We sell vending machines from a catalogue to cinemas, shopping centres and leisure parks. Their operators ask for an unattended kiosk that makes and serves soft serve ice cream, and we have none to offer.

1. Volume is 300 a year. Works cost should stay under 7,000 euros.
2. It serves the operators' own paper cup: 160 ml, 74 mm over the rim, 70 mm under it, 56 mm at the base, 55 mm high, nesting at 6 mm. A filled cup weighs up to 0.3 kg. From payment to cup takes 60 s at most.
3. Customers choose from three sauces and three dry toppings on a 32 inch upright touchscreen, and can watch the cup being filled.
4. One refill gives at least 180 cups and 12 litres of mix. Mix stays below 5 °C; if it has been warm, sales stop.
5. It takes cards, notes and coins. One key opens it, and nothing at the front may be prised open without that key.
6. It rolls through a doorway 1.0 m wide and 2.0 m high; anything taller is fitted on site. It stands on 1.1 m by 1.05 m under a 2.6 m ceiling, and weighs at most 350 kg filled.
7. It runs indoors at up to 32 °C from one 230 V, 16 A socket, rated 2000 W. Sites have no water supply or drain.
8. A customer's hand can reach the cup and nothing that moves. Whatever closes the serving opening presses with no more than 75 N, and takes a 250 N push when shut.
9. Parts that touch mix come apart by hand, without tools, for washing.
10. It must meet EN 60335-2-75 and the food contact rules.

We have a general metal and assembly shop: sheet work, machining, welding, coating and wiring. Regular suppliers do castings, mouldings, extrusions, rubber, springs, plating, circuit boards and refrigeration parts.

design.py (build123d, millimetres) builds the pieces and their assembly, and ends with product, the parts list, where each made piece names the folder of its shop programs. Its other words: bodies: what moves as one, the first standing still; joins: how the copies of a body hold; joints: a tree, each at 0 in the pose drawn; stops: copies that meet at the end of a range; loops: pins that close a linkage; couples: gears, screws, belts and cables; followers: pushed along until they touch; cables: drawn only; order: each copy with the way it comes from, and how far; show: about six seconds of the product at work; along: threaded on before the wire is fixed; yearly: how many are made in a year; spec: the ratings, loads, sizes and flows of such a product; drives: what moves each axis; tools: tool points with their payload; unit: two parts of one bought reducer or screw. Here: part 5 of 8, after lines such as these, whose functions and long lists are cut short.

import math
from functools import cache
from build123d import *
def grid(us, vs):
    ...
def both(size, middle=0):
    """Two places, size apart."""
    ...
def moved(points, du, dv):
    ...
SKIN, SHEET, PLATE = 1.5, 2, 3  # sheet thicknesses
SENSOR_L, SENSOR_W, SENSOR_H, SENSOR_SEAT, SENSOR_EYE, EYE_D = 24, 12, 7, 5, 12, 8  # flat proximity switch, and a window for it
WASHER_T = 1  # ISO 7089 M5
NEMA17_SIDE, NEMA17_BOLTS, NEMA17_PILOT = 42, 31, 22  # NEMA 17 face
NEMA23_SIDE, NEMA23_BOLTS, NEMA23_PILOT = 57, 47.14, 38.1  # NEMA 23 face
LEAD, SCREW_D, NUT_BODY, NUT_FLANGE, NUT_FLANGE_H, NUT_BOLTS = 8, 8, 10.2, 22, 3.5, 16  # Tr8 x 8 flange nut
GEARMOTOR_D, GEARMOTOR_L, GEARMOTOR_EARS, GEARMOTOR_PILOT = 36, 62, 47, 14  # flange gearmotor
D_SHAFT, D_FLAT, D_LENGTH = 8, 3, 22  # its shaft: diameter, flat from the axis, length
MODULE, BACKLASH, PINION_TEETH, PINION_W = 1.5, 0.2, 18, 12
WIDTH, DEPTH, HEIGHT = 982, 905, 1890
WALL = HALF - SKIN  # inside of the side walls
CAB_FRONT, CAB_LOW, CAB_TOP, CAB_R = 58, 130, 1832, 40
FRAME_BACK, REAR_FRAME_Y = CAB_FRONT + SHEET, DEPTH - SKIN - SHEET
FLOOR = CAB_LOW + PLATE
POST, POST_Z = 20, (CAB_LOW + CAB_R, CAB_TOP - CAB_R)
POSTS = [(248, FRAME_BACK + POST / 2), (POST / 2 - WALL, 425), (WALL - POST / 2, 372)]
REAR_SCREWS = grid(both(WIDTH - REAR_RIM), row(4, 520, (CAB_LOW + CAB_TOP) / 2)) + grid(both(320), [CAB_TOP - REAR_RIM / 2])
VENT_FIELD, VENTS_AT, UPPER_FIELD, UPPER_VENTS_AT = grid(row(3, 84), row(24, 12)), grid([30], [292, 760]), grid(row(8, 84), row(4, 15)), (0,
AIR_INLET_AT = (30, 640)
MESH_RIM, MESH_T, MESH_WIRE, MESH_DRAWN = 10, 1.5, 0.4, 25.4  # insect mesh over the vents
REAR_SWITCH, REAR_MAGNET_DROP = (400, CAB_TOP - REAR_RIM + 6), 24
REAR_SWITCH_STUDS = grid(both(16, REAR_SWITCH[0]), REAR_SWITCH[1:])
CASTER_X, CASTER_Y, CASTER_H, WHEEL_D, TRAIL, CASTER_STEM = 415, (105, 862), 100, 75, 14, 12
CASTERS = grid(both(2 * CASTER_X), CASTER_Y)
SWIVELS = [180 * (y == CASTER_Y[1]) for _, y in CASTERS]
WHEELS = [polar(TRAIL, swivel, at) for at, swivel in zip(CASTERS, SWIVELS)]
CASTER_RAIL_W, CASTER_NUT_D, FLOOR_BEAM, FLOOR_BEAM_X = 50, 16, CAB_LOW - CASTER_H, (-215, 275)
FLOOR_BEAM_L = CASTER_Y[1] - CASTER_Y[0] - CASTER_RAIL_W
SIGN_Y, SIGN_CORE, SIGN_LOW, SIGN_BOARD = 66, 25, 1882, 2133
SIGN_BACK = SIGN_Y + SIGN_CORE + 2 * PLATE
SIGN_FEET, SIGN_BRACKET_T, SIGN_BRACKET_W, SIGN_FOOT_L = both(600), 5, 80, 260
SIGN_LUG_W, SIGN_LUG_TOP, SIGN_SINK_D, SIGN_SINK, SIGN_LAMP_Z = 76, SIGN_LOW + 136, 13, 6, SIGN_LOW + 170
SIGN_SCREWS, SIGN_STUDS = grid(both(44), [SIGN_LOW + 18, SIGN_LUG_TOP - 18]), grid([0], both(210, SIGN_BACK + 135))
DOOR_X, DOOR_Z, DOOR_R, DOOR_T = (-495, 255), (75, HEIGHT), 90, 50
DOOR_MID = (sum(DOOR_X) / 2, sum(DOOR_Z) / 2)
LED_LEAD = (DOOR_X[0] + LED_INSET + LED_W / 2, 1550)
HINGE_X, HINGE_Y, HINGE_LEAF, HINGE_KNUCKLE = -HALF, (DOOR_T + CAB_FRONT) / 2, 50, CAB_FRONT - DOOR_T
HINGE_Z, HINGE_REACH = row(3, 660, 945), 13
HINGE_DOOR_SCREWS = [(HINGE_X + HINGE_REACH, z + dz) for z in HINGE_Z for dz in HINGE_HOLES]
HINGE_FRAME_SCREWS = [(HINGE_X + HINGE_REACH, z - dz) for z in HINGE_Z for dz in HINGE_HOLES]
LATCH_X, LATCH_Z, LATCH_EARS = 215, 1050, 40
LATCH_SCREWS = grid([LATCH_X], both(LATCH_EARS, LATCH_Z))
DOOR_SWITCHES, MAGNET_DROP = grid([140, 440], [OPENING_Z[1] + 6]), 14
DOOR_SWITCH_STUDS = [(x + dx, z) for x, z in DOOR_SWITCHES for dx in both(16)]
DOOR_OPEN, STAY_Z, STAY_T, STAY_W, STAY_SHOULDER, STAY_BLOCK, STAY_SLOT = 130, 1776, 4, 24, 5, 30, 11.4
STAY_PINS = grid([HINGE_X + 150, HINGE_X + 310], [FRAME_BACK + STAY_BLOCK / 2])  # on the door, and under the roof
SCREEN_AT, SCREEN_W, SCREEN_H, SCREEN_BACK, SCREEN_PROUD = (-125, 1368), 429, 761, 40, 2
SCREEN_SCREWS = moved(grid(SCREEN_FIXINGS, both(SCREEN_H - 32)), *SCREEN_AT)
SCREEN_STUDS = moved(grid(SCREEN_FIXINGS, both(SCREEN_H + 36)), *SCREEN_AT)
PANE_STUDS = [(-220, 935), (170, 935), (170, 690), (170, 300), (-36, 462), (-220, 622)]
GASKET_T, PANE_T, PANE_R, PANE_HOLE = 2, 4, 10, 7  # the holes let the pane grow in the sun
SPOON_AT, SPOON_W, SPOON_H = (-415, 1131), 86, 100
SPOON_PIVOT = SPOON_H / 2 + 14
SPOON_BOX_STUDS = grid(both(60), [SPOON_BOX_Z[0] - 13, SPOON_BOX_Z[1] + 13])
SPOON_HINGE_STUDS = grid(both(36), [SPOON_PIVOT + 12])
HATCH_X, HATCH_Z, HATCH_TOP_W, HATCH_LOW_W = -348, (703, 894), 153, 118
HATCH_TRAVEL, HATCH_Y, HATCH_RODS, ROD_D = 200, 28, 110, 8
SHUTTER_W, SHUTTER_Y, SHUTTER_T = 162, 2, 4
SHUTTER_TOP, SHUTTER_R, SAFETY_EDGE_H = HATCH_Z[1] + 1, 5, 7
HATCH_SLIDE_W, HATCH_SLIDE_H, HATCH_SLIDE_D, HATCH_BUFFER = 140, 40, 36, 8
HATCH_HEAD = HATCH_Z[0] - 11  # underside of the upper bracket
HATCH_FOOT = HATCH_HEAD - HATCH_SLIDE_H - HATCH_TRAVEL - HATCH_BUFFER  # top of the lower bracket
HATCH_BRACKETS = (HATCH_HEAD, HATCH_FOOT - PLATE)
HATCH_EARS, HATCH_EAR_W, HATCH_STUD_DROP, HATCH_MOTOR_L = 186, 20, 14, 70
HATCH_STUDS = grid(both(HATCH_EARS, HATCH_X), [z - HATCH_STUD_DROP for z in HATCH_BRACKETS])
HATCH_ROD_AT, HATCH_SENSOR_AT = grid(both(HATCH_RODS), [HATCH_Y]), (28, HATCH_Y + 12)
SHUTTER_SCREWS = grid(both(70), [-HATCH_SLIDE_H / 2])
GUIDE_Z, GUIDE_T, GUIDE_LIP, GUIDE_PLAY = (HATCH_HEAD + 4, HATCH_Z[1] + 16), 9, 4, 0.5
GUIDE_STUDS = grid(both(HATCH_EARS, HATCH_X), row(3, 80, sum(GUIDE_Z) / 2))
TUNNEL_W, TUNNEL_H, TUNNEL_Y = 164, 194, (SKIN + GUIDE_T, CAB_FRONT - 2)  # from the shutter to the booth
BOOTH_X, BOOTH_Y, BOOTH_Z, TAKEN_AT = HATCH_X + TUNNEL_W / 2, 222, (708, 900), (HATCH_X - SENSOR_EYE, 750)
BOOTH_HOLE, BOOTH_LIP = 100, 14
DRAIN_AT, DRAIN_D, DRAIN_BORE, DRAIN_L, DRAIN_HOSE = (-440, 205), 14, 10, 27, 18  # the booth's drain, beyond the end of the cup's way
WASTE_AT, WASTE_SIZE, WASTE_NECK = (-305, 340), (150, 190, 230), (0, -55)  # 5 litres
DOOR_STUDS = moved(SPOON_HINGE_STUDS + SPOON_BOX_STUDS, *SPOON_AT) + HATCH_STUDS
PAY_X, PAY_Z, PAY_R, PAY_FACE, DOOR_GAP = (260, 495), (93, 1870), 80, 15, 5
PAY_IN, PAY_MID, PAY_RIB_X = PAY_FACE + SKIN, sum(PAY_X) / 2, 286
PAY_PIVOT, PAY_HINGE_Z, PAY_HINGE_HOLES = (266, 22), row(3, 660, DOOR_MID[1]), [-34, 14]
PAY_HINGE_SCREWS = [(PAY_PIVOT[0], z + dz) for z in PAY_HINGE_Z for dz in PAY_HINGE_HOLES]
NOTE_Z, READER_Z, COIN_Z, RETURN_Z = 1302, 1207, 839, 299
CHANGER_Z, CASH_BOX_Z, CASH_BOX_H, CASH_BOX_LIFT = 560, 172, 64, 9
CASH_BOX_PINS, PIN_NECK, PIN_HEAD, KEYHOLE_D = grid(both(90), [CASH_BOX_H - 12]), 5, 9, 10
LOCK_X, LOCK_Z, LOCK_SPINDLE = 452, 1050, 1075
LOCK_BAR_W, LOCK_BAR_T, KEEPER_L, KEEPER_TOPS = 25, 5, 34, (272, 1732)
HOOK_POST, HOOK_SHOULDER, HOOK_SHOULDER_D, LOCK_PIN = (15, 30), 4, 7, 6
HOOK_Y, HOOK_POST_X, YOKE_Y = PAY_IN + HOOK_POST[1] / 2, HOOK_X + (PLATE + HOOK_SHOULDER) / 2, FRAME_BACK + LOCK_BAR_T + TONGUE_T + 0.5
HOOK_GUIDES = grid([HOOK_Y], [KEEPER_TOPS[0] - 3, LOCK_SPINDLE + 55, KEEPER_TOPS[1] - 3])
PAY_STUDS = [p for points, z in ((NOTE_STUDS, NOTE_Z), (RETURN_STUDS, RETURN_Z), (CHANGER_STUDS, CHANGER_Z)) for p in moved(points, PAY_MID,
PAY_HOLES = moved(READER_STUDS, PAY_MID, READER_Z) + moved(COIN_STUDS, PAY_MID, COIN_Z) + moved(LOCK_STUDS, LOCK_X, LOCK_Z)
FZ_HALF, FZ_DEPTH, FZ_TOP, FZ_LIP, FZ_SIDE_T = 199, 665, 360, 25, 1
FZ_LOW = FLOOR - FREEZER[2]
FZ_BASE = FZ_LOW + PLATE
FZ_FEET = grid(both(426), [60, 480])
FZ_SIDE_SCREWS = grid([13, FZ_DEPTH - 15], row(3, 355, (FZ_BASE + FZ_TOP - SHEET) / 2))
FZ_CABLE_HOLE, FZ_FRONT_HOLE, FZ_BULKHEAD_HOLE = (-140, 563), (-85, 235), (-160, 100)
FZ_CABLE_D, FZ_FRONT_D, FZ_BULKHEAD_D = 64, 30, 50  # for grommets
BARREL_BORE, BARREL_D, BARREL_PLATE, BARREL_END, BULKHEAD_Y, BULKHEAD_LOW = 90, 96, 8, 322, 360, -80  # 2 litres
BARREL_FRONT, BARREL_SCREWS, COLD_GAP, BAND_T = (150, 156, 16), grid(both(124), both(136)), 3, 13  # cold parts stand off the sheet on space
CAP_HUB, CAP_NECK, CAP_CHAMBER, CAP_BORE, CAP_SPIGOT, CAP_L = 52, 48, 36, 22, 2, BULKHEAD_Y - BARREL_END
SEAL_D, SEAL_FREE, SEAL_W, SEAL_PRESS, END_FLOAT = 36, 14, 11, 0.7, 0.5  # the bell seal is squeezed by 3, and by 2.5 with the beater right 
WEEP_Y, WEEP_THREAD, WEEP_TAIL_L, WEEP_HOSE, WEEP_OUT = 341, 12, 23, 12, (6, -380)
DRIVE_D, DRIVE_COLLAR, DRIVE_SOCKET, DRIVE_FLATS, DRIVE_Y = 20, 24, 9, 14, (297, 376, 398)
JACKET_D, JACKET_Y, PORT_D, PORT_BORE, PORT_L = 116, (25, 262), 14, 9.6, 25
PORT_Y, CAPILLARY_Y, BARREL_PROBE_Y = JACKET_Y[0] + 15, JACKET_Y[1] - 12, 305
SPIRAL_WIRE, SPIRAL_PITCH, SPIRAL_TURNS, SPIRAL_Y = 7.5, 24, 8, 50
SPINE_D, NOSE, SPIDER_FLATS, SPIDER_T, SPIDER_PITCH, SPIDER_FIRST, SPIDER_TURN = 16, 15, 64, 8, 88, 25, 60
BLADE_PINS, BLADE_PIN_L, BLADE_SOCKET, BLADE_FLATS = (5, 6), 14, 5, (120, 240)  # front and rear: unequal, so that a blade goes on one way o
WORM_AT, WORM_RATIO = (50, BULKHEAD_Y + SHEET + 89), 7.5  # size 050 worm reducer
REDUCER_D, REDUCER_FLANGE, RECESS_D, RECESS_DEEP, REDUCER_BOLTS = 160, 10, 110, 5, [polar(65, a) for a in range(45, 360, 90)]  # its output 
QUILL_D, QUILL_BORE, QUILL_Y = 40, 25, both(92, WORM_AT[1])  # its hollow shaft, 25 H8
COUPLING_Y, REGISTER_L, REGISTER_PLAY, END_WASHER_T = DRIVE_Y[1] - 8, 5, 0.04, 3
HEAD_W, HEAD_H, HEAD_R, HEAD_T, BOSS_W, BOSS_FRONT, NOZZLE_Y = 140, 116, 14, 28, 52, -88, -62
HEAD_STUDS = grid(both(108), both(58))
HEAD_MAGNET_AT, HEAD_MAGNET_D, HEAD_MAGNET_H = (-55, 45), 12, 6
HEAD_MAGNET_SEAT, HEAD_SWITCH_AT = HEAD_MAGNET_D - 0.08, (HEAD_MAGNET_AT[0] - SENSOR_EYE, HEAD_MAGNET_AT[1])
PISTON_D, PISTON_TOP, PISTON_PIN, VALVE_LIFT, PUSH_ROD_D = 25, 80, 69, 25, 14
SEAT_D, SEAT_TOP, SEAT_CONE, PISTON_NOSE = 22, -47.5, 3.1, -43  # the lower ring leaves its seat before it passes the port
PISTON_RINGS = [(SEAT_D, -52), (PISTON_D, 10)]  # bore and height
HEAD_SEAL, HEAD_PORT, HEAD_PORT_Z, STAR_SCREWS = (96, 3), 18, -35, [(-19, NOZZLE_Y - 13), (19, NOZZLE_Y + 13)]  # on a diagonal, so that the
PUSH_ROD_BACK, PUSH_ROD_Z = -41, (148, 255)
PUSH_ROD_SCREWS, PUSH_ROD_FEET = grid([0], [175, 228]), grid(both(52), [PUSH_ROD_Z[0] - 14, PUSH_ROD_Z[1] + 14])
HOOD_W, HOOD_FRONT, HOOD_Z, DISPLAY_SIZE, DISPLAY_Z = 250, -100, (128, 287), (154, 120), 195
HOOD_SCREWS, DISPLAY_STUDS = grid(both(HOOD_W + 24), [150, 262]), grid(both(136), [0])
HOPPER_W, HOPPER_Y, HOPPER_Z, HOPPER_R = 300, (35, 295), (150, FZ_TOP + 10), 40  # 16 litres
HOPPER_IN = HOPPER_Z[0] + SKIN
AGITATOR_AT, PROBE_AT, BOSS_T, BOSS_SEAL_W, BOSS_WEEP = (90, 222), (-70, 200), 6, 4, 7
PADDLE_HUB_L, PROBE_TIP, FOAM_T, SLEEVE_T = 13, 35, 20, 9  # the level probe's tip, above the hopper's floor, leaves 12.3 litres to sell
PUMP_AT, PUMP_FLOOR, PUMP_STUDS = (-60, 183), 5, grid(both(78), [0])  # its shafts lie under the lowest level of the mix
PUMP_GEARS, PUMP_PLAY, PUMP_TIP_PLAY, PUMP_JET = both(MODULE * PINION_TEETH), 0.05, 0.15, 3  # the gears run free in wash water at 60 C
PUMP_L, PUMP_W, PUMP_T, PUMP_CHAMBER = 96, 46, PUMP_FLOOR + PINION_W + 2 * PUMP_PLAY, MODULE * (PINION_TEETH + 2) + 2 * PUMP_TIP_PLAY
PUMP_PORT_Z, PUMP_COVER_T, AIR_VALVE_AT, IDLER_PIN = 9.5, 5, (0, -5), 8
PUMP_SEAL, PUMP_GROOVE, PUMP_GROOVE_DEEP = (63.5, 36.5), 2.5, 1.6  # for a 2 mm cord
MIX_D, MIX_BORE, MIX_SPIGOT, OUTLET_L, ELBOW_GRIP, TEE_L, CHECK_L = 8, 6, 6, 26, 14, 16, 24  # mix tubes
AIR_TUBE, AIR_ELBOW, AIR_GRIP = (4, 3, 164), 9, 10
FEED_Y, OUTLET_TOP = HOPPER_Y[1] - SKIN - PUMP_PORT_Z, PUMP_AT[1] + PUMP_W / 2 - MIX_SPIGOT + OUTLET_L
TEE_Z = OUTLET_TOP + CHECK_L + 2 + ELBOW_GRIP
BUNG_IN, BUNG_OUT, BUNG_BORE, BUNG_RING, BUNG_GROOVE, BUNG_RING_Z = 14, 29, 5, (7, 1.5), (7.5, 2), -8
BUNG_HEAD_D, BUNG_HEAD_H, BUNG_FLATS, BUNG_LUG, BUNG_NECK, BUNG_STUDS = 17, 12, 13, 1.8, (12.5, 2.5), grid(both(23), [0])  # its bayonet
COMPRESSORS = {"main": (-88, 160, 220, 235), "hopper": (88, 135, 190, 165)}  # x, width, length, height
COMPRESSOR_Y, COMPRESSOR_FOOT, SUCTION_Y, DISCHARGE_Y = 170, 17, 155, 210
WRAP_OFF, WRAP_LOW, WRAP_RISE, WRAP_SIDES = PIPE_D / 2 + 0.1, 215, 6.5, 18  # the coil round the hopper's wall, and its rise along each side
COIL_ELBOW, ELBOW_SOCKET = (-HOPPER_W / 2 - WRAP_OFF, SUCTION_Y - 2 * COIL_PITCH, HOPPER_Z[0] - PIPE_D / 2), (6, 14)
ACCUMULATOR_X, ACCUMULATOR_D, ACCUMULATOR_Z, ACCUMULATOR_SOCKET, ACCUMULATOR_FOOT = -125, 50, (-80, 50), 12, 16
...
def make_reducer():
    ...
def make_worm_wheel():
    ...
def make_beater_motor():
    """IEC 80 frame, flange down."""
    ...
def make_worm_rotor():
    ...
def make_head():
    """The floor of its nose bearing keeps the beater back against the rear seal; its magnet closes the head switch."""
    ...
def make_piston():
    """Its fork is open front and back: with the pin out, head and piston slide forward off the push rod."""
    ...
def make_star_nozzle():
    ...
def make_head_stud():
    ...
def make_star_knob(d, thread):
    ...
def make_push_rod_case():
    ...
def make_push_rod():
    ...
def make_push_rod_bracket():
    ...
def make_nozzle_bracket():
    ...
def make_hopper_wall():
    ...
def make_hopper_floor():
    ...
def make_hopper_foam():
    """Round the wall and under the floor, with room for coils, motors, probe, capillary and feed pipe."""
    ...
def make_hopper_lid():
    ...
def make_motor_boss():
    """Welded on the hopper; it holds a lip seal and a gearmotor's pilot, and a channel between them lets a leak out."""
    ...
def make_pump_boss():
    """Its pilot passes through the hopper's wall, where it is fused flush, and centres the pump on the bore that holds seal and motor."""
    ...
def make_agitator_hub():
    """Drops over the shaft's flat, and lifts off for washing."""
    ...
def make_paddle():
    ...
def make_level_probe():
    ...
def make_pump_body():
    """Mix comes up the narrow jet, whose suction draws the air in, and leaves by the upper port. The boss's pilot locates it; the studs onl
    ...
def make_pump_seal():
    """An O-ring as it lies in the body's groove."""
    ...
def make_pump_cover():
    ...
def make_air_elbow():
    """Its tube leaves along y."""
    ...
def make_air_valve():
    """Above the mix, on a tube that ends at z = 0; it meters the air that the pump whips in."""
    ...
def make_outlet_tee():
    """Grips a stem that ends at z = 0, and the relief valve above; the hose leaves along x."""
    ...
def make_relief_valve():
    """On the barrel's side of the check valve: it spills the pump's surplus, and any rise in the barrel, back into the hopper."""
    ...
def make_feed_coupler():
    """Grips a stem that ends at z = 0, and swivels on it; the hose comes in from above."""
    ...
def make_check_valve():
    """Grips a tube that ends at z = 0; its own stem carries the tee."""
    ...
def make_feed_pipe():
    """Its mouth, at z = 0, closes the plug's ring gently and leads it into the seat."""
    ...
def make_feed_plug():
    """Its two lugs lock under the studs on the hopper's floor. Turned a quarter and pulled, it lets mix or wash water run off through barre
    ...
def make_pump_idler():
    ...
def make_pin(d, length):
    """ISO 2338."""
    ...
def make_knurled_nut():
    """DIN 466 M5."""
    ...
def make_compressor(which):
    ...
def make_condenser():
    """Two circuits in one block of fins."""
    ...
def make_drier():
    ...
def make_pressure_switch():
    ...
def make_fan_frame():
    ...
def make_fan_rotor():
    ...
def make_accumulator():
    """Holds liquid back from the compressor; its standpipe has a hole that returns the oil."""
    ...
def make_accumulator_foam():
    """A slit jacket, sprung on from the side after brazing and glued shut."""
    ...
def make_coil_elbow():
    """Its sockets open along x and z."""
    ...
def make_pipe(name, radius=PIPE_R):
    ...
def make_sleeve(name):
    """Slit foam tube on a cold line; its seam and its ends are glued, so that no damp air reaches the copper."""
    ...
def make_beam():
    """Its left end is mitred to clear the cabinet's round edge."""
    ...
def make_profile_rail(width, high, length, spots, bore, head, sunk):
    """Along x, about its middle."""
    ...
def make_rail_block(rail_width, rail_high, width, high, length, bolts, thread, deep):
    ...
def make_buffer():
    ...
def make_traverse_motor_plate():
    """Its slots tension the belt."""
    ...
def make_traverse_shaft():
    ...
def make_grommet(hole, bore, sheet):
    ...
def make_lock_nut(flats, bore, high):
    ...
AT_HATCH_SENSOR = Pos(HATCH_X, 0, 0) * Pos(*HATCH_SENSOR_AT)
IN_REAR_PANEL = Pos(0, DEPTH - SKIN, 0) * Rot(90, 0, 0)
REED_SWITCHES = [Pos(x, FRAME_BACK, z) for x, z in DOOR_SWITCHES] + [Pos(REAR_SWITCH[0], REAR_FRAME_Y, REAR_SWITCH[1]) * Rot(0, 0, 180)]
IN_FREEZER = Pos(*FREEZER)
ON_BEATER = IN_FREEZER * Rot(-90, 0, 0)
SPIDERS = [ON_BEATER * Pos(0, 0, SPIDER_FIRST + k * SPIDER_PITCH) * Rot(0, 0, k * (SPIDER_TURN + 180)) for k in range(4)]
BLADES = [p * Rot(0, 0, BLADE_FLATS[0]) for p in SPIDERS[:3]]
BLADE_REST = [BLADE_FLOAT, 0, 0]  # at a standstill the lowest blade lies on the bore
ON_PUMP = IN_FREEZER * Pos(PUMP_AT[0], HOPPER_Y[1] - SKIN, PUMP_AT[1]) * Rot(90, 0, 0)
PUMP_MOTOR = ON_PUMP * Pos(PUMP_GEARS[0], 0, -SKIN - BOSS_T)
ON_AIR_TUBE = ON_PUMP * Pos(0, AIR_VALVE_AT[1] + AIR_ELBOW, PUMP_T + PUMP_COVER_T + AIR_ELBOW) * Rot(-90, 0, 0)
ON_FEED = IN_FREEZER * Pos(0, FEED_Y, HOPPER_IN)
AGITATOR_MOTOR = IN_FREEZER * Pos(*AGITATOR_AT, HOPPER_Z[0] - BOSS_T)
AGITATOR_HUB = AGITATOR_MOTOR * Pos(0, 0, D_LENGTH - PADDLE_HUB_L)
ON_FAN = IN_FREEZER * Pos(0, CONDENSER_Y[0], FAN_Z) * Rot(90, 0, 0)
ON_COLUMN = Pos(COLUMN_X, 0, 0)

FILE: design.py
LIFT_SWITCH = ON_COLUMN * Pos(0, 0, LIFT_MOTOR_Z) * on("+X", MOTOR_SHELF_W / 2, [LIFT_SWITCH_AT])[0] * Rot(0, 0, 180)
UPRIGHT = Rot(-90, 0, 0) * Rot(0, 0, -90)  # a rail along z, facing back
ON_DROPPER = Pos(*DROP, DROPPER_Z)
RELEASE_MOTOR = ON_DROPPER * Rot(0, 0, RELEASE_ANGLE) * Pos(CAM_R, 0, -ACRYLIC_T)
ON_TURRET = Pos(*TURRET, CUP_SHELF_Z)
TURRET_MOTOR = ON_TURRET * Pos(0, 0, -PLATE) * Rot(0, 0, 45)
ON_TOPPINGS = Pos(TOPPING_X, 0, TOPPING_SHELF_Z)
AUGER_MOTORS = [ON_TOPPINGS * p * Rot(0, 0, AUGER_EARS) for p in on("-Y", AUGER_PLATE_Y + AUGER_PLATE_T, grid(AUGERS, [TOPPING_H / 2]))]
AUGER_HUBS = [p * Pos(0, 0, AUGER_PLATE_Y + AUGER_PLATE_T - TOPPING_Y[1]) for p in AUGER_MOTORS]
AUGER_NOSES = [p * Pos(0, 0, AUGER_WALL + AUGER_COLLAR) for p in AUGER_HUBS]
ON_FUNNEL = ON_TOPPINGS * Pos(0, FUNNEL_Y[1], -PLATE) * Rot(90, 0, 0)
SAUCE_PUMPS = [p * Rot(0, 0, -90) for p in on("-X", SAUCE_RACK_X, grid(SAUCE_Y, [SAUCE_PUMP_Z]))]
ON_BOARD = on("-Y", BOX_IN + SHEET - STANDOFF, [BOARD_AT])[0]
BARE_EARTHS = on("-Y", BOX_Y[1], [BOX_EARTH]) + [IN_FREEZER * Pos(*DECK_EARTH, FZ_TOP - SHEET)]
PANEL_EARTHS = on("-Z", CAB_TOP, [ROOF_EARTH]) + on("-Y", DEPTH, [PANEL_EARTH]) + on("+Y", 0, [DOOR_EARTH]) + on("+Y", PAY_FACE, [PAY_EARTH])  # masked round the stud
EARTH_LUGS = [p * Pos(0, 0, SHEET) for p in BARE_EARTHS] + [p * Pos(0, 0, SKIN) for p in PANEL_EARTHS]
LOOM_CLIPS = [Plane(at, WAY[out], WAY[run]).location for at, out, run in (
    *[((-WALL, GROMMET_Y, z), "+X", "+Z") for z in (1110, 720, 350)], ((-WALL, 520, 850), "+X", "+Y"),
    *[((WALL, GROMMET_Y, z), "-X", "+Z") for z in (850, 480)],
    *[((UPPER_GATE, y, CAB_TOP - SKIN), "-Z", "+Y") for y in (640, 360)], *[((x, ROOF_RUN_Y, CAB_TOP - SKIN), "-Z", "+X") for x in (-10, -280)])]

if __name__ == "__main__":
    assembly = Compound(children=[
        # Cabinet
        Pos(0, 0, CAB_LOW) * make_floor(),  # Floor-1
        *[p * make_clinch_nut(6) for p in on("-Z", CAB_LOW, FLOOR_NUTS)],  # Floor nut
        *[Pos(0, (FRAME_BACK + REAR_FRAME_Y) / 2, 0) * Rot(0, 0, a) * make_side_wall() for a in (180, 0)],  # Side wall
        Pos(0, 0, CAB_TOP - SKIN) * make_roof(),  # Roof-1
        Pos(0, CAB_FRONT, 0) * make_front_frame(),  # Front frame-1
        Pos(0, FRAME_BACK, 0) * make_lock_bar(),  # Lock bar-1
        *[Pos(WALL, FRAME_BACK, z) * make_keeper() for z in KEEPER_TOPS],  # Keeper
        Pos(*STAY_PINS[1], STAY_Z + STAY_SHOULDER) * make_stay_block(),  # Stay block-1
        *[Pos(x, y, sum(POST_Z) / 2) * Rot(0, 90, 0) * make_box_section(POST, POST, SHEET, POST_Z[1] - POST_Z[0]) for x, y in POSTS],  # Cabinet post

        Pos(0, REAR_FRAME_Y, 0) * make_rear_frame(),  # Rear frame-1
        *[p * make_clinch_nut(5) for p in on("-Y", REAR_FRAME_Y, REAR_SCREWS)],  # Frame nut
        Pos(0, DEPTH - SKIN, 0) * make_rear_panel(),  # Rear panel-1
        *[p * make_security_screw(5, 8) for p in on("+Y", DEPTH, REAR_SCREWS)],  # Rear panel screw
        *[p * make_vent_mesh(VENT_FIELD) for p in [*[IN_REAR_PANEL * Pos(at) for at in VENTS_AT], Pos(*AIR_INLET_AT, CAB_LOW - MESH_T)]],  # Vent mesh
        IN_REAR_PANEL * Pos(UPPER_VENTS_AT) * make_vent_mesh(UPPER_FIELD),  # Upper mesh-1
        IN_FREEZER * make_duct_seal(),  # Duct seal-1
        *[Pos(0, y, CAB_LOW - FLOOR_BEAM / 2) * make_caster_rail() for y in CASTER_Y],  # Caster rail
        *[Pos(x, sum(CASTER_Y) / 2, CAB_LOW - FLOOR_BEAM / 2) * Rot(0, 0, 90) * make_box_section(FLOOR_BEAM, FLOOR_BEAM, SHEET, FLOOR_BEAM_L) for x in FLOOR_BEAM_X],  # Floor beam
        *[p * make_tube(CASTER_NUT_D, CASTER_STEM, FLOOR_BEAM) for p in on("+Z", CASTER_H, CASTERS)],  # Caster nut
        *[Pos(x, y, CASTER_H) * Rot(0, 0, swivel) * make_caster() for (x, y), swivel in zip(CASTERS, SWIVELS)],  # Caster
        *[Pos(x, y, WHEEL_D / 2) * make_caster_wheel() for x, y in WHEELS],  # Caster wheel
        # Sign
        Pos(0, SIGN_Y, 0) * make_sign_face(),  # Sign face-1
        Pos(0, SIGN_Y + PLATE, 0) * make_sign_rim(),  # Sign rim-1
        Pos(0, SIGN_BACK - PLATE, 0) * make_sign_back(),  # Sign back-1
        Pos(0, SIGN_BACK - PLATE, SIGN_LAMP_Z) * make_sign_lamp(),  # Sign lamp-1
        *[Pos(x, SIGN_BACK, CAB_TOP) * make_sign_bracket() for x in SIGN_FEET],  # Sign bracket
        *[p * make_flange_screw(35) for p in on("-Y", SIGN_Y + PLATE + SIGN_SINK, sign_holes())],  # Sign screw
        *[Pos(x, 0, 0) * p * make_stud(5, 15) for x in SIGN_FEET for p in on("+Z", CAB_TOP - SKIN, SIGN_STUDS)],  # Cabinet stud
        *[p * make_nut(5, True) for p in on("+Z", CAB_TOP + SIGN_BRACKET_T, [at for x in SIGN_FEET for at in moved(SIGN_STUDS, x, 0)]) + on("+Y", SIGN_BACK + SIGN_BRACKET_T, sign_holes())],  # Sign nut
        # Main door
        Location() * make_door_face(),  # Door face-1
        *[Pos(DOOR_MID[0], 0, DOOR_MID[1]) * Rot(0, a, 0) * make_door_skirt() for a in (180, 0)],  # Door skirt
        Pos(0, DOOR_T - SHEET, 0) * make_door_frame(),  # Door frame-1
        *[p * make_clinch_nut(5) for p in on("-Y", DOOR_T - SHEET, HINGE_DOOR_SCREWS)],  # Frame nut
        Location() * make_door_gasket(),  # Door gasket-1
        Location() * make_stay_lug(),  # Stay lug-1
        Pos(*STAY_PINS[0], STAY_Z) * make_door_stay(),  # Door stay-1
        *[p * make_shoulder_screw(8, STAY_SHOULDER) for p in on("+Z", STAY_Z, STAY_PINS[:1]) + on("-Z", STAY_Z + STAY_SHOULDER, STAY_PINS[1:])],  # Stay screw
        *[p * make_nut(8) for p in on("-Z", STAY_Z - STAY_T, STAY_PINS[:1])],  # Stay nut
        Location() * make_led_edge(),  # LED edge-1
        *[p * make_led_bush() for p in on("+Y", SKIN, [LED_LEAD])],  # Lead bush
        *[Pos(HINGE_X, HINGE_Y, z) * make_hinge_frame_leaf() for z in HINGE_Z],  # Hinge frame leaf
        *[Pos(HINGE_X, HINGE_Y, z) * make_hinge_door_leaf() for z in HINGE_Z],  # Hinge door leaf
        *[p * make_sunk_screw(5, 10) for p in on("+Y", HINGE_Y, HINGE_DOOR_SCREWS)],  # Door leaf screw
        *[p * make_button_screw(5, 8) for p in on("+Y", FRAME_BACK, HINGE_FRAME_SCREWS + PAY_HINGE_SCREWS)],  # Hinge screw
        Pos(LATCH_X, FRAME_BACK, LATCH_Z) * make_latch_body(),  # Latch body-1
        Pos(LATCH_X, FRAME_BACK, LATCH_Z) * make_latch_cam(),  # Latch cam-1
        *[p * make_button_screw(4, 8) for p in on("+Y", FRAME_BACK + 4, LATCH_SCREWS)],  # Latch screw
        *[p * make_clinch_nut(4) for p in on("-Y", CAB_FRONT, LATCH_SCREWS)],  # Latch nut
        *[p * make_door_switch() for p in REED_SWITCHES],  # Door switch
        *[p * make_stud(3, 12) for p in on("+Y", CAB_FRONT, DOOR_SWITCH_STUDS) + on("-Y", REAR_FRAME_Y + SHEET, REAR_SWITCH_STUDS)],  # Door switch stud
        *[p * make_nut(3) for p in on("+Y", FRAME_BACK + 6.5, DOOR_SWITCH_STUDS) + on("-Y", REAR_FRAME_Y - 6.5, REAR_SWITCH_STUDS)],  # Door switch nut
        *[p * make_magnet(10) for p in on("+Y", DOOR_T, moved(DOOR_SWITCHES, 0, -MAGNET_DROP)) + on("-Y", DEPTH - SKIN, moved([REAR_SWITCH], 0, -REAR_MAGNET_DROP))],  # Door magnet
        Pos(SCREEN_AT[0], 0, SCREEN_AT[1]) * make_screen(),  # Screen-1
        Pos(SCREEN_AT[0], 0, SCREEN_AT[1]) * make_screen_glass(),  # Screen glass-1
        Pos(SCREEN_AT[0], 0, SCREEN_AT[1]) * make_screen_seal(),  # Screen seal-1
        *[Pos(SCREEN_AT[0], 0, SCREEN_AT[1]) * Rot(0, a, 0) * make_screen_bracket() for a in (0, 180)],  # Screen bracket
        *[p * make_button_screw(5, 10) for p in on("+Y", SCREEN_BACK + SHEET, SCREEN_SCREWS)],  # Screen screw
        *[p * make_stud(5, 10) for p in on("+Y", 0, SCREEN_STUDS)],  # Screen stud
        *[p * make_nut(5) for p in on("+Y", SKIN + SHEET, SCREEN_STUDS)],  # Screen nut
        Pos(0, SKIN, 0) * make_window_gasket(),  # Window gasket-1
        Pos(0, SKIN + GASKET_T, 0) * make_window_pane(),  # Window pane-1
        *[p * make_stud(5, 15) for p in on("+Y", 0, PANE_STUDS)],  # Window stud
        *[p * make_washer() for p in on("+Y", SKIN + GASKET_T + PANE_T, PANE_STUDS)],  # Window washer
        *[p * make_nut(5, True) for p in on("+Y", SKIN + GASKET_T + PANE_T + WASHER_T, PANE_STUDS)],  # Window nut
        Pos(SPOON_AT[0], SKIN, SPOON_AT[1]) * make_spoon_flap(),  # Spoon flap-1
        Pos(SPOON_AT[0], SKIN + 4, SPOON_AT[1] + SPOON_PIVOT) * make_spoon_hinge(),  # Spoon hinge-1
        Pos(SPOON_AT[0], SKIN + 4, SPOON_AT[1] + SPOON_PIVOT) * make_spoon_hinge_leaf(),  # Spoon hinge leaf-1
        Pos(SPOON_AT[0], SKIN, SPOON_AT[1]) * make_spoon_box(),  # Spoon box-1
        *[p * make_stud(4, 10) for p in on("+Y", 0, DOOR_STUDS)],  # Door stud
        *[p * make_nut(4) for p in on("+Y", SKIN + SHEET, moved(SPOON_HINGE_STUDS, *SPOON_AT))],  # Spoon box nut
        *[p * make_nut(4) for p in on("+Y", 2 * SKIN, moved(SPOON_BOX_STUDS, *SPOON_AT))],  # Spoon box nut
        # Cup hatch
        Pos(HATCH_X, SHUTTER_Y, HATCH_HEAD) * make_shutter(),  # Shutter-1
        Pos(HATCH_X, SHUTTER_Y, SHUTTER_TOP) * make_safety_edge(),  # Safety edge-1
        *[p * make_sunk_screw(3, 12) for p in on("-Y", SHUTTER_Y, moved(SHUTTER_SCREWS, HATCH_X, HATCH_HEAD))],  # Shutter screw
        Pos(HATCH_X, 0, HATCH_HEAD) * make_hatch_slide(),  # Hatch slide-1
        *[Pos(HATCH_X, 0, z) * make_hatch_bracket() for z in HATCH_BRACKETS],  # Hatch bracket
        *[p * make_nut(4, True) for p in on("+Y", SKIN + PLATE, HATCH_STUDS)],  # Hatch bracket nut
        *[Pos(HATCH_X, 0, sum(GUIDE_Z) / 2) * Rot(0, a, 0) * make_shutter_guide() for a in (180, 0)],  # Shutter guide
        *[Pos(HATCH_X, 0, sum(GUIDE_Z) / 2) * Rot(0, a, 0) * make_hatch_tunnel() for a in (180, 0)],  # Hatch tunnel
        *[p * make_stud(4, 20) for p in on("+Y", 0, GUIDE_STUDS)],  # Guide stud
        *[p * make_nut(4, True) for p in on("+Y", TUNNEL_Y[0] + SKIN, GUIDE_STUDS)],  # Guide nut
        *[Pos(HATCH_X + x, y, HATCH_FOOT) * make_hatch_rod() for x, y in HATCH_ROD_AT],  # Hatch rod
        *[Pos(HATCH_X + x, y, HATCH_FOOT) * make_tube(14, ROD_D - 0.25, HATCH_BUFFER) for x, y in HATCH_ROD_AT],  # Hatch buffer
        *[p * make_cap_screw(4, 10) for p in on("+Z", HATCH_HEAD + PLATE, moved(HATCH_ROD_AT, HATCH_X, 0))],  # Hatch rod screw
        *[p * make_cap_screw(4, 10) for p in on("-Z", HATCH_FOOT - PLATE, moved(HATCH_ROD_AT, HATCH_X, 0))],  # Hatch rod screw
        Pos(HATCH_X, HATCH_Y, HATCH_FOOT - PLATE) * make_stepper(NEMA17_SIDE, HATCH_MOTOR_L, NEMA17_BOLTS, 3, NEMA17_PILOT, SCREW_D),  # Hatch motor-1
        Pos(HATCH_X, HATCH_Y, HATCH_FOOT - PLATE) * make_lead_screw(HATCH_MOTOR_L, HATCH_HEAD - HATCH_FOOT),  # Hatch lead screw-1
        Pos(HATCH_X, HATCH_Y, HATCH_HEAD - HATCH_SLIDE_H) * make_lead_nut(),  # Hatch nut-1
        *[p * make_cap_screw(3, 10) for p in on("-Z", HATCH_HEAD - HATCH_SLIDE_H - NUT_FLANGE_H, grid(both(NUT_BOLTS, HATCH_X), [HATCH_Y]))],  # Lead nut screw
        *[p * make_cap_screw(3, 6) for p in on("+Z", HATCH_FOOT, grid(both(NEMA17_BOLTS, HATCH_X), both(NEMA17_BOLTS, HATCH_Y)))],  # Hatch motor screw
        *[AT_HATCH_SENSOR * p * make_sensor() for p in on("-Z", HATCH_HEAD + PLATE + SENSOR_H, [(0, 0)]) + on("+Z", HATCH_FOOT, [(0, 0)])],  # Hatch sensor
        AT_HATCH_SENSOR * Pos(0, 0, HATCH_HEAD + PLATE + SENSOR_H) * make_button_screw(3, 10),  # Sensor screw-1
        AT_HATCH_SENSOR * Pos(0, 0, HATCH_FOOT + SENSOR_SEAT) * make_button_screw(3, 8),  # Short sensor screw-1
        Location() * make_booth(),  # Booth-1
        Location() * make_booth_floor(),  # Booth floor-1
        Pos(*DRAIN_AT, BOOTH_Z[0] + SHEET - DRAIN_L) * make_tube(DRAIN_D, DRAIN_BORE, DRAIN_L),  # Booth drain-1
        Pos(*WASTE_AT, FLOOR) * make_waste_can(),  # Waste can-1
        Pos(HATCH_X, CUP_Y, BOOTH_Z[0]) * make_grommet(BOOTH_HOLE, BOOTH_HOLE - 4, SHEET),  # Booth grommet-1
        *[p * make_clinch_nut(3) for p in on("-Y", BOOTH_Y, [TAKEN_AT])],  # Sensor nut
        *[p * make_sensor() for p in on("-Y", BOOTH_Y + SHEET + SENSOR_H, [TAKEN_AT])],  # Booth sensor
        *[p * make_button_screw(3, 10) for p in on("+Y", BOOTH_Y + SHEET + SENSOR_H, [TAKEN_AT])],  # Sensor screw
        # Payment door
        Pos(0, PAY_FACE, 0) * make_pay_face(),  # Pay face-1
        Pos(0, PAY_IN, 0) * make_pay_skirt(),  # Pay skirt-1
        Pos(PAY_RIB_X, PAY_IN, 0) * make_pay_rib(),  # Pay rib-1
        Pos(0, DOOR_T - SHEET, 0) * make_pay_frame(),  # Pay frame-1
        Location() * make_pay_gasket(),  # Pay gasket-1
        *[Pos(*PAY_PIVOT, z) * make_pay_hinge() for z in PAY_HINGE_Z],  # Pay hinge
        *[Pos(*PAY_PIVOT, z) * make_pay_hinge_leaf() for z in PAY_HINGE_Z],  # Pay hinge leaf
        Pos(PAY_MID, PAY_FACE, NOTE_Z) * make_note_acceptor(),  # Note acceptor-1
        Pos(PAY_MID, PAY_FACE, READER_Z) * make_card_reader(),  # Card reader-1
        Pos(PAY_MID, PAY_FACE, READER_Z) * make_reader_glass(),  # Reader glass-1
        Pos(PAY_MID, PAY_FACE, COIN_Z) * make_coin_plate(),  # Coin plate-1
        Pos(PAY_MID, PAY_FACE, COIN_Z) * make_coin_bezel(),  # Coin bezel-1
        Pos(PAY_MID, PAY_FACE, COIN_Z) * make_coin_lever(),  # Coin lever-1
        Pos(PAY_MID, PAY_FACE, CHANGER_Z) * make_coin_changer(),  # Coin changer-1
        Pos(PAY_MID, PAY_FACE, RETURN_Z) * make_return_cup(),  # Return cup-1
        Pos(PAY_MID, PAY_IN, CASH_BOX_Z) * make_cash_box(),  # Cash box-1
        Pos(LOCK_X, PAY_FACE, LOCK_Z) * make_lock(),  # Lock-1
        Pos(LOCK_X, PAY_FACE, LOCK_SPINDLE) * make_lock_handle(),  # Lock handle-1
        Location() * make_hook_bar(),  # Hook bar-1
        *[p * make_hook_post() for p in on("+X", HOOK_POST_X, HOOK_GUIDES)],  # Hook post
        *[p * make_shoulder_screw(5, HOOK_SHOULDER) for p in on("-X", HOOK_POST_X, HOOK_GUIDES)],  # Hook screw
        *[p * make_stud(4, 10) for p in on("+Y", PAY_FACE, PAY_STUDS)],  # Door stud
        *[p * make_nut(4) for p in on("+Y", PAY_IN + SHEET, PAY_STUDS)],  # Pay unit nut
        *[p * make_collar_stud() for p in on("+Y", PAY_IN, moved(CASH_BOX_PINS, PAY_MID, CASH_BOX_Z))],  # Cash box stud
        *[p * make_nut(4) for p in on("+Y", PAY_IN, PAY_HOLES)],  # Pay unit nut
        # Freezer: frame
        IN_FREEZER * Pos(0, 0, FZ_LOW) * make_freezer_base(),  # Freezer base-1
        *[IN_FREEZER * p * make_button_screw(6, 10) for p in on("+Z", FZ_BASE, FZ_FEET)],  # Freezer foot screw
        IN_FREEZER * make_freezer_front(),  # Freezer front-1
        *[IN_FREEZER * p * make_clinch_nut(4) for p in on("+Y", 0, FZ_FRONT_NUTS)],  # Freezer front nut
        *[IN_FREEZER * p * make_clinch_nut(3) for p in on("+Y", 0, [CUP_SENSOR_AT])],  # Sensor nut
        *[IN_FREEZER * p * make_clinch_nut(4) for p in on("+X", SHEET - FZ_HALF, FZ_SIDE_SCREWS)],  # Side nut
        *[IN_FREEZER * p * make_clinch_nut(4) for p in on("-X", FZ_HALF - SHEET, FZ_SIDE_SCREWS)],  # Side nut
        *[IN_FREEZER * p * make_grommet(FZ_FRONT_D, FZ_FRONT_D - 6, SHEET) for p in on("-Y", 0, [FZ_FRONT_HOLE, WEEP_OUT])],  # Front grommet
        *[IN_FREEZER * p * make_grommet(FZ_BULKHEAD_D, FZ_BULKHEAD_D - 6, SHEET) for p in on("+Y", BULKHEAD_Y, [FZ_BULKHEAD_HOLE])],  # Bulkhead grommet
        *[IN_FREEZER * p * make_grommet(FZ_CABLE_D, FZ_CABLE_D - 6, SHEET) for p in on("-Z", FZ_TOP, [FZ_CABLE_HOLE])],  # Deck grommet
        *[IN_FREEZER * Pos(x, FZ_DEPTH, (FZ_BASE + FZ_TOP - SHEET) / 2) * Rot(0, 180 * (x < 0), 0) * make_freezer_post() for x in both(2 * FZ_HALF)],  # Freezer post
        IN_FREEZER * Pos(0, 0, FZ_TOP) * make_freezer_deck(),  # Freezer deck-1
        IN_FREEZER * Pos(0, BULKHEAD_Y, 0) * make_bulkhead(),  # Bulkhead-1
        *[IN_FREEZER * Pos(x, 0, 0) * make_freezer_side() for x in (-FZ_HALF - FZ_SIDE_T, FZ_HALF)],  # Freezer side
        *[IN_FREEZER * p * make_button_screw(4, 6) for p in on("-X", -FZ_HALF - FZ_SIDE_T, FZ_SIDE_SCREWS)],  # Side screw
        *[IN_FREEZER * p * make_button_screw(4, 6) for p in on("+X", FZ_HALF + FZ_SIDE_T, FZ_SIDE_SCREWS)],  # Side screw
        IN_FREEZER * make_hood(),  # Hood-1
        *[IN_FREEZER * p * make_button_screw(4, 6) for p in on("-Y", -SHEET - SKIN, HOOD_SCREWS)],  # Hood screw
        IN_FREEZER * Pos(0, HOOD_FRONT, DISPLAY_Z) * make_display(),  # Display-1
        IN_FREEZER * Pos(0, HOOD_FRONT, DISPLAY_Z) * make_display_glass(),  # Display glass-1
        *[IN_FREEZER * p * make_nut(4) for p in on("+Y", HOOD_FRONT + SKIN, moved(DISPLAY_STUDS, 0, DISPLAY_Z))],  # Display nut
        IN_FREEZER * Pos(LAMP_AT[0], -SHEET, LAMP_AT[1]) * make_bay_lamp(),  # Bay lamp-1
        *[IN_FREEZER * p * make_button_screw(4, 8) for p in on("-Y", -SHEET - 3, moved(LAMP_SCREWS, *LAMP_AT))],  # Lamp screw
        *[IN_FREEZER * p * make_sensor() for p in on("-Y", -SHEET, [CUP_SENSOR_AT])],  # Cup sensor
        *[IN_FREEZER * p * make_button_screw(3, 10) for p in on("-Y", -SHEET - SENSOR_SEAT, [CUP_SENSOR_AT])],  # Sensor screw
        # Freezer: cylinder
        IN_FREEZER * make_barrel(),  # Barrel-1
        IN_FREEZER * make_barrel_front(),  # Barrel front-1
        ON_BEATER * Pos(0, 0, BARREL_END) * make_barrel_cap(),  # Barrel cap-1
        IN_FREEZER * Pos(0, BULKHEAD_Y, 0) * make_barrel_flange(),  # Barrel flange-1
        ON_BEATER * Pos(0, 0, BULKHEAD_Y) * make_centring_ring(),  # Centring ring-1
        *[IN_FREEZER * p * make_weep_tail() for p in on("-Z", -CAP_HUB / 2, [(0, WEEP_Y)])],  # Weep tail
        ON_BEATER * Pos(0, 0, SPIRAL_Y) * make_spiral(),  # Spiral-1
        IN_FREEZER * make_jacket(),  # Jacket-1
        *[ON_BEATER * Pos(0, 0, y) * make_tube(JACKET_D, BARREL_D + 0.3, PLATE) for y in (JACKET_Y[0] - PLATE, JACKET_Y[1])],  # Jacket ring
        *[IN_FREEZER * p * make_tube(PORT_D, PORT_BORE, PORT_L) for p in on("+Z", JACKET_D / 2 - SHEET, [(0, PORT_Y)])],  # Port
        ON_FEED * Rot(180, 0, 0) * make_feed_pipe(),  # Feed pipe-1
        IN_FREEZER * make_barrel_probe(),  # Barrel probe-1
        IN_FREEZER * make_barrel_foam(),  # Barrel foam-1
        *[IN_FREEZER * p * make_button_screw(5, 10) for p in on("-Y", -SHEET, [*BARREL_SCREWS, (ACCUMULATOR_X, 0)])],  # Barrel screw
        *[IN_FREEZER * p * make_tube(10, 5.3, COLD_GAP) for p in on("+Y", 0, [*BARREL_SCREWS, (ACCUMULATOR_X, 0)])],  # Cold spacer
        IN_FREEZER * make_land_seal(),  # Land seal-1

        *[IN_FREEZER * p * make_sensor() for p in on("+Y", BARREL_PLATE, [HEAD_SWITCH_AT])],  # Head switch
        *[IN_FREEZER * p * make_button_screw(3, 8) for p in on("+Y", BARREL_PLATE + SENSOR_SEAT, [HEAD_SWITCH_AT])],  # Short sensor screw
        ON_BEATER * Pos(0, 0, BARREL_END - SEAL_W) * make_rear_seal(),  # Rear seal-1
        # Freezer: beater and its drive
        ON_BEATER * Pos(0, 0, DRIVE_Y[0]) * make_drive_shaft(),  # Drive shaft-1
        ON_BEATER * make_spine(),  # Spine-1
        *[p * make_spider() for p in SPIDERS],  # Spider
        *[SPIDERS[0] * Pos(0, 0, 2) * Rot(0, 0, a + (2 - SPIDER_T / 2) * SPIDER_TURN / SPIDER_PITCH) * make_beater_rod() for a in (0, 180)],  # Beater rod
        *[p * Pos(out, 0, 0) * make_blade() for p, out in zip(BLADES, BLADE_REST)],  # Blade
        *[p * blade_pin_seats()[0] * make_pin(BLADE_PINS[0], BLADE_PIN_L) for p in SPIDERS],  # Blade pin
        *[p * blade_pin_seats()[1] * make_pin(BLADE_PINS[1], BLADE_PIN_L) for p in SPIDERS],  # Rear blade pin
        SPIDERS[0] * make_end_pusher(),  # End pusher-1
        IN_FREEZER * make_reducer(),  # Reducer-1
        IN_FREEZER * make_worm_wheel(),  # Worm wheel-1
        ON_BEATER * Pos(0, 0, COUPLING_Y) * make_drive_coupling(),  # Drive coupling-1
        ON_BEATER * Pos(0, 0, COUPLING_Y) * make_drive_key(),  # Drive key-1
        ON_BEATER * Pos(0, 0, QUILL_Y[1]) * make_tube(35, 8.4, END_WASHER_T),  # Coupling washer-1
        IN_FREEZER * Pos(*WORM_AT, 90) * Rot(0, 0, 90) * make_beater_motor(),  # Beater motor-1
        IN_FREEZER * Pos(*WORM_AT, 90) * make_worm_rotor(),  # Worm rotor-1
        *[IN_FREEZER * p * make_hex_bolt(8, 20) for p in on("+Y", BULKHEAD_Y + SHEET + REDUCER_FLANGE, REDUCER_BOLTS) + on("+Y", QUILL_Y[1] + END_WASHER_T, [(0, 0)])],  # Reducer bolt
        # Freezer: head and draw valve
        IN_FREEZER * make_head(),  # Head-1
        *[IN_FREEZER * p * make_magnet(HEAD_MAGNET_D, HEAD_MAGNET_H) for p in on("-Y", 0, [HEAD_MAGNET_AT])],  # Head magnet
        ON_BEATER * Pos(0, 0, -0.3 * HEAD_SEAL[1]) * make_o_ring(*HEAD_SEAL),  # Head seal-1
        *[IN_FREEZER * p * make_head_stud() for p in on("+Y", BARREL_PLATE, HEAD_STUDS)],  # Head stud
        *[IN_FREEZER * p * make_star_knob(32, 8) for p in on("-Y", -HEAD_T, HEAD_STUDS)],  # Head knob
        IN_FREEZER * Pos(0, NOZZLE_Y, 0) * make_piston(),  # Piston-1
        IN_FREEZER * Pos(0, NOZZLE_Y, PISTON_RINGS[0][1]) * make_o_ring(SEAT_D - 4, 2.5),  # Seat seal-1
        IN_FREEZER * Pos(0, NOZZLE_Y, PISTON_RINGS[1][1]) * make_o_ring(PISTON_D - 4, 2.5),  # Piston seal-1
        IN_FREEZER * Pos(0, NOZZLE_Y, -HEAD_H / 2) * make_star_nozzle(),  # Star nozzle-1
        *[IN_FREEZER * p * make_flat_thumb_screw(12) for p in on("-Z", -HEAD_H / 2 - PLATE, STAR_SCREWS)],  # Nozzle screw
        IN_FREEZER * make_push_rod_case(),  # Push rod case-1
        IN_FREEZER * make_push_rod(),  # Push rod-1
        *[IN_FREEZER * p * make_thumb_screw(25) for p in on("-X", 0.05 - PISTON_D / 2, [(NOZZLE_Y, PISTON_PIN)])],  # Piston pin
        IN_FREEZER * make_push_rod_bracket(),  # Push rod bracket-1
        *[IN_FREEZER * p * make_button_screw(5, 10) for p in on("+Y", PUSH_ROD_BACK + SHEET, PUSH_ROD_SCREWS)],  # Push rod screw
        *[IN_FREEZER * p * make_button_screw(5, 8) for p in on("-Y", -2 * SHEET, PUSH_ROD_FEET)],  # Push rod bracket screw
        *[IN_FREEZER * p * make_clinch_nut(5) for p in on("+Y", 0, PUSH_ROD_FEET)],  # Bracket nut
        IN_FREEZER * Pos(SAUCE_X, 0, SAUCE_NOZZLE_Z) * make_nozzle_bracket(),  # Nozzle bracket-1
        *[IN_FREEZER * Pos(SAUCE_X + x, y, SAUCE_NOZZLE_Z - 22) * make_tube(*SAUCE_NOZZLE) for x, y in SAUCE_NOZZLES],  # Sauce nozzle
        *[IN_FREEZER * p * make_button_screw(4, 6) for p in on("-Y", -2 * SHEET, moved(SAUCE_BRACKET_SCREWS, SAUCE_X, SAUCE_NOZZLE_Z))],  # Nozzle bracket screw
        # Freezer: hopper, agitator and mix pump
        IN_FREEZER * make_hopper_wall(),  # Hopper wall-1
        IN_FREEZER * Pos(0, 0, HOPPER_Z[0]) * make_hopper_floor(),  # Hopper floor-1
        IN_FREEZER * make_hopper_foam(),  # Hopper foam-1
        IN_FREEZER * Pos(0, sum(HOPPER_Y) / 2, HOPPER_Z[1]) * make_hopper_lid(),  # Hopper lid-1
        IN_FREEZER * Pos(0, sum(HOPPER_Y) / 2, HOPPER_Z[1] + SKIN) * make_star_knob(30, 5),  # Lid knob-1
        IN_FREEZER * Pos(0, sum(HOPPER_Y) / 2, HOPPER_Z[1]) * Rot(180, 0, 0) * make_button_screw(5, 10),  # Lid screw-1
        IN_FREEZER * Pos(*PROBE_AT, HOPPER_Z[0]) * make_level_probe(),  # Level probe-1
        IN_FREEZER * Pos(*PROBE_AT, HOPPER_IN) * make_lock_nut(14, 10, 5),  # Probe nut-1
        AGITATOR_MOTOR * make_motor_boss(),  # Motor boss-1
        PUMP_MOTOR * make_pump_boss(),  # Pump boss-1
        *[p * Pos(0, 0, BOSS_T - BOSS_SEAL_W) * make_tube(GEARMOTOR_PILOT, D_SHAFT, BOSS_SEAL_W) for p in (AGITATOR_MOTOR, PUMP_MOTOR)],  # Boss seal
        AGITATOR_MOTOR * make_gearmotor(),  # Agitator motor-1
        AGITATOR_MOTOR * make_gearmotor_shaft(),  # Agitator shaft-1
        *[p * make_cap_screw(4, 8) for p in ears(AGITATOR_MOTOR)],  # Gearmotor screw
        AGITATOR_HUB * make_agitator_hub(),  # Agitator hub-1
        AGITATOR_HUB * Pos(0, 0, PADDLE_HUB_L) * Rot(0, 0, 45) * make_paddle(),  # Paddle-1
        PUMP_MOTOR * make_gearmotor(),  # Mix pump motor-1
        PUMP_MOTOR * make_gearmotor_shaft(),  # Mix pump shaft-1
        *[p * make_cap_screw(4, 8) for p in ears(PUMP_MOTOR)],  # Gearmotor screw
        ON_PUMP * make_pump_body(),  # Pump body-1
        ON_PUMP * Pos(PUMP_GEARS[0], 0, PUMP_FLOOR + PUMP_PLAY) * make_pinion(),  # Pump pinion-1
        ON_PUMP * Pos(PUMP_GEARS[1], 0, PUMP_FLOOR + PUMP_PLAY) * Rot(0, 0, 180 / PINION_TEETH) * make_pump_idler(),  # Pump idler-1
        ON_PUMP * Pos(PUMP_GEARS[1], 0, 0) * make_pin(IDLER_PIN, 16),  # Idler pin-1
        ON_PUMP * Pos(0, 0, PUMP_T) * make_pump_cover(),  # Pump cover-1
        ON_PUMP * Pos(0, 0, PUMP_T - PUMP_GROOVE_DEEP + 1) * make_pump_seal(),  # Pump seal-1
        ON_PUMP * Pos(*AIR_VALVE_AT, PUMP_T + PUMP_COVER_T) * make_air_elbow(),  # Air elbow-1
        ON_AIR_TUBE * make_tube(*AIR_TUBE),  # Air tube-1
        ON_AIR_TUBE * Pos(0, 0, AIR_TUBE[2]) * make_air_valve(),  # Air valve-1
        *[ON_PUMP * p * make_tube(MIX_D, MIX_BORE, OUTLET_L) for p in on("+Y", PUMP_W / 2 - MIX_SPIGOT, [(0, PUMP_PORT_Z)])],  # Pump outlet
        IN_FREEZER * Pos(PUMP_AT[0], FEED_Y, OUTLET_TOP) * make_check_valve(),  # Check valve-1
        IN_FREEZER * Pos(PUMP_AT[0], FEED_Y, TEE_Z) * make_outlet_tee(),  # Outlet tee-1
        IN_FREEZER * Pos(PUMP_AT[0], FEED_Y, TEE_Z + TEE_L) * make_relief_valve(),  # Relief valve-1
        ON_FEED * make_feed_plug(),  # Feed plug-1
        ON_FEED * Pos(0, 0, BUNG_RING_Z) * make_o_ring(*BUNG_RING),  # Feed plug seal-1
        ON_FEED * Pos(0, 0, BUNG_OUT) * make_feed_coupler(),  # Feed coupler-1
        *[ON_FEED * p * make_collar_stud() for p in on("+Z", 0, BUNG_STUDS)],  # Bayonet stud
        *[ON_PUMP * p * make_weld_stud(30) for p in on("+Z", 0, PUMP_STUDS)],  # Pump stud
        *[ON_PUMP * p * make_knurled_nut() for p in on("+Z", PUMP_T + PUMP_COVER_T, PUMP_STUDS)],  # Knurled nut
        # Freezer: refrigeration
        IN_FREEZER * make_compressor("main"),  # Main compressor-1
        IN_FREEZER * make_compressor("hopper"),  # Hopper compressor-1
        *[IN_FREEZER * p * make_stud(6, 30) for which in COMPRESSORS for p in on("+Z", FZ_LOW, compressor_feet(which))],  # Compressor stud
        *[IN_FREEZER * p * make_nut(6, True) for which in COMPRESSORS for p in on("+Z", FZ_BASE + COMPRESSOR_FOOT, compressor_feet(which))],  # Compressor nut
        IN_FREEZER * make_condenser(),  # Condenser-1
        *[IN_FREEZER * p * make_stud(6, 15) for p in on("+Z", FZ_LOW, CONDENSER_FEET)],  # Condenser stud
        *[IN_FREEZER * p * make_nut(6, True) for p in on("+Z", FZ_BASE + PLATE, CONDENSER_FEET)],  # Condenser nut
        *[IN_FREEZER * p * make_drier() for p in on("-Y", CONDENSER_Y[0], DRIER_AT)],  # Drier
        IN_FREEZER * Pos(*PRESSOSTAT_AT, FZ_BASE + CONDENSER_H) * make_pressure_switch(),  # Pressure switch-1
        ON_FAN * make_fan_frame(),  # Fan frame-1
        ON_FAN * make_fan_rotor(),  # Fan rotor-1
        *[ON_FAN * p * make_cap_screw(5, 10) for p in on("+Z", 3, FAN_SCREWS)],  # Fan screw
        IN_FREEZER * make_pipe("main discharge"),  # Main discharge pipe-1
        IN_FREEZER * make_pipe("main suction"),  # Main suction pipe-1
        IN_FREEZER * Pos(ACCUMULATOR_X, PORT_Y, 0) * make_accumulator(),  # Accumulator-1
        IN_FREEZER * make_pipe("main riser"),  # Riser pipe-1
        IN_FREEZER * make_pipe("hopper discharge"),  # Hopper discharge pipe-1
        IN_FREEZER * make_pipe("hopper suction"),  # Hopper coil-1
        IN_FREEZER * Pos(*COIL_ELBOW) * make_coil_elbow(),  # Coil elbow-1
        IN_FREEZER * make_pipe("hopper wall", HOPPER_R + WRAP_OFF),  # Wall coil-1
        IN_FREEZER * Pos(ACCUMULATOR_X, PORT_Y, 0) * make_accumulator_foam(),  # Accumulator foam-1
        IN_FREEZER * make_sleeve("main riser"),  # Riser sleeve-1
        IN_FREEZER * make_sleeve("main suction"),  # Main suction sleeve-1
        IN_FREEZER * make_sleeve("hopper suction"),  # Hopper suction sleeve-1
        # Cup carrier: traverse
        Pos(0, 0, FLOOR) * make_beam(),  # Beam-1
        *[p * make_cap_screw(6, 16) for p in on("+Z", FLOOR + BEAM_WALL, BEAM_SCREWS)],  # Beam screw
        Pos(RAIL_X, RAIL_Y, BEAM_TOP) * make_profile_rail(15, 15, RAIL_L, RAIL_HOLES, 4.5, 7.5, 5.3),  # Traverse rail-1
        Pos(COLUMN_X + BLOCK_OFFSET, RAIL_Y, BEAM_TOP) * make_rail_block(15, 15, 34, RAIL_H, RAIL_BLOCK_L, RAIL_BOLTS, 4, 5),  # Traverse block-1
        *[Pos(RAIL_X + x, RAIL_Y, BEAM_TOP + 9.7) * make_cap_screw(4, 16) for x in RAIL_HOLES],  # Traverse rail screw
        *[p * make_buffer() for p in on("+Z", BEAM_TOP, BUFFERS)],  # Buffer
        Pos(0, 0, BEAM_TOP) * make_traverse_motor_plate(),  # Traverse motor plate-1
        *[p * make_button_screw(5, 10) for p in on("+Z", BEAM_TOP + PLATE, MOTOR_PLATE_SCREWS)],  # Motor plate screw
        Pos(TRAVERSE_MOTOR_X, BELT_Y, BEAM_TOP) * make_stepper(NEMA23_SIDE, 56, NEMA23_BOLTS, 4, NEMA23_PILOT, 6.35),  # Traverse motor-1
        Pos(TRAVERSE_MOTOR_X, BELT_Y, BEAM_TOP) * make_traverse_shaft(),  # Traverse shaft-1
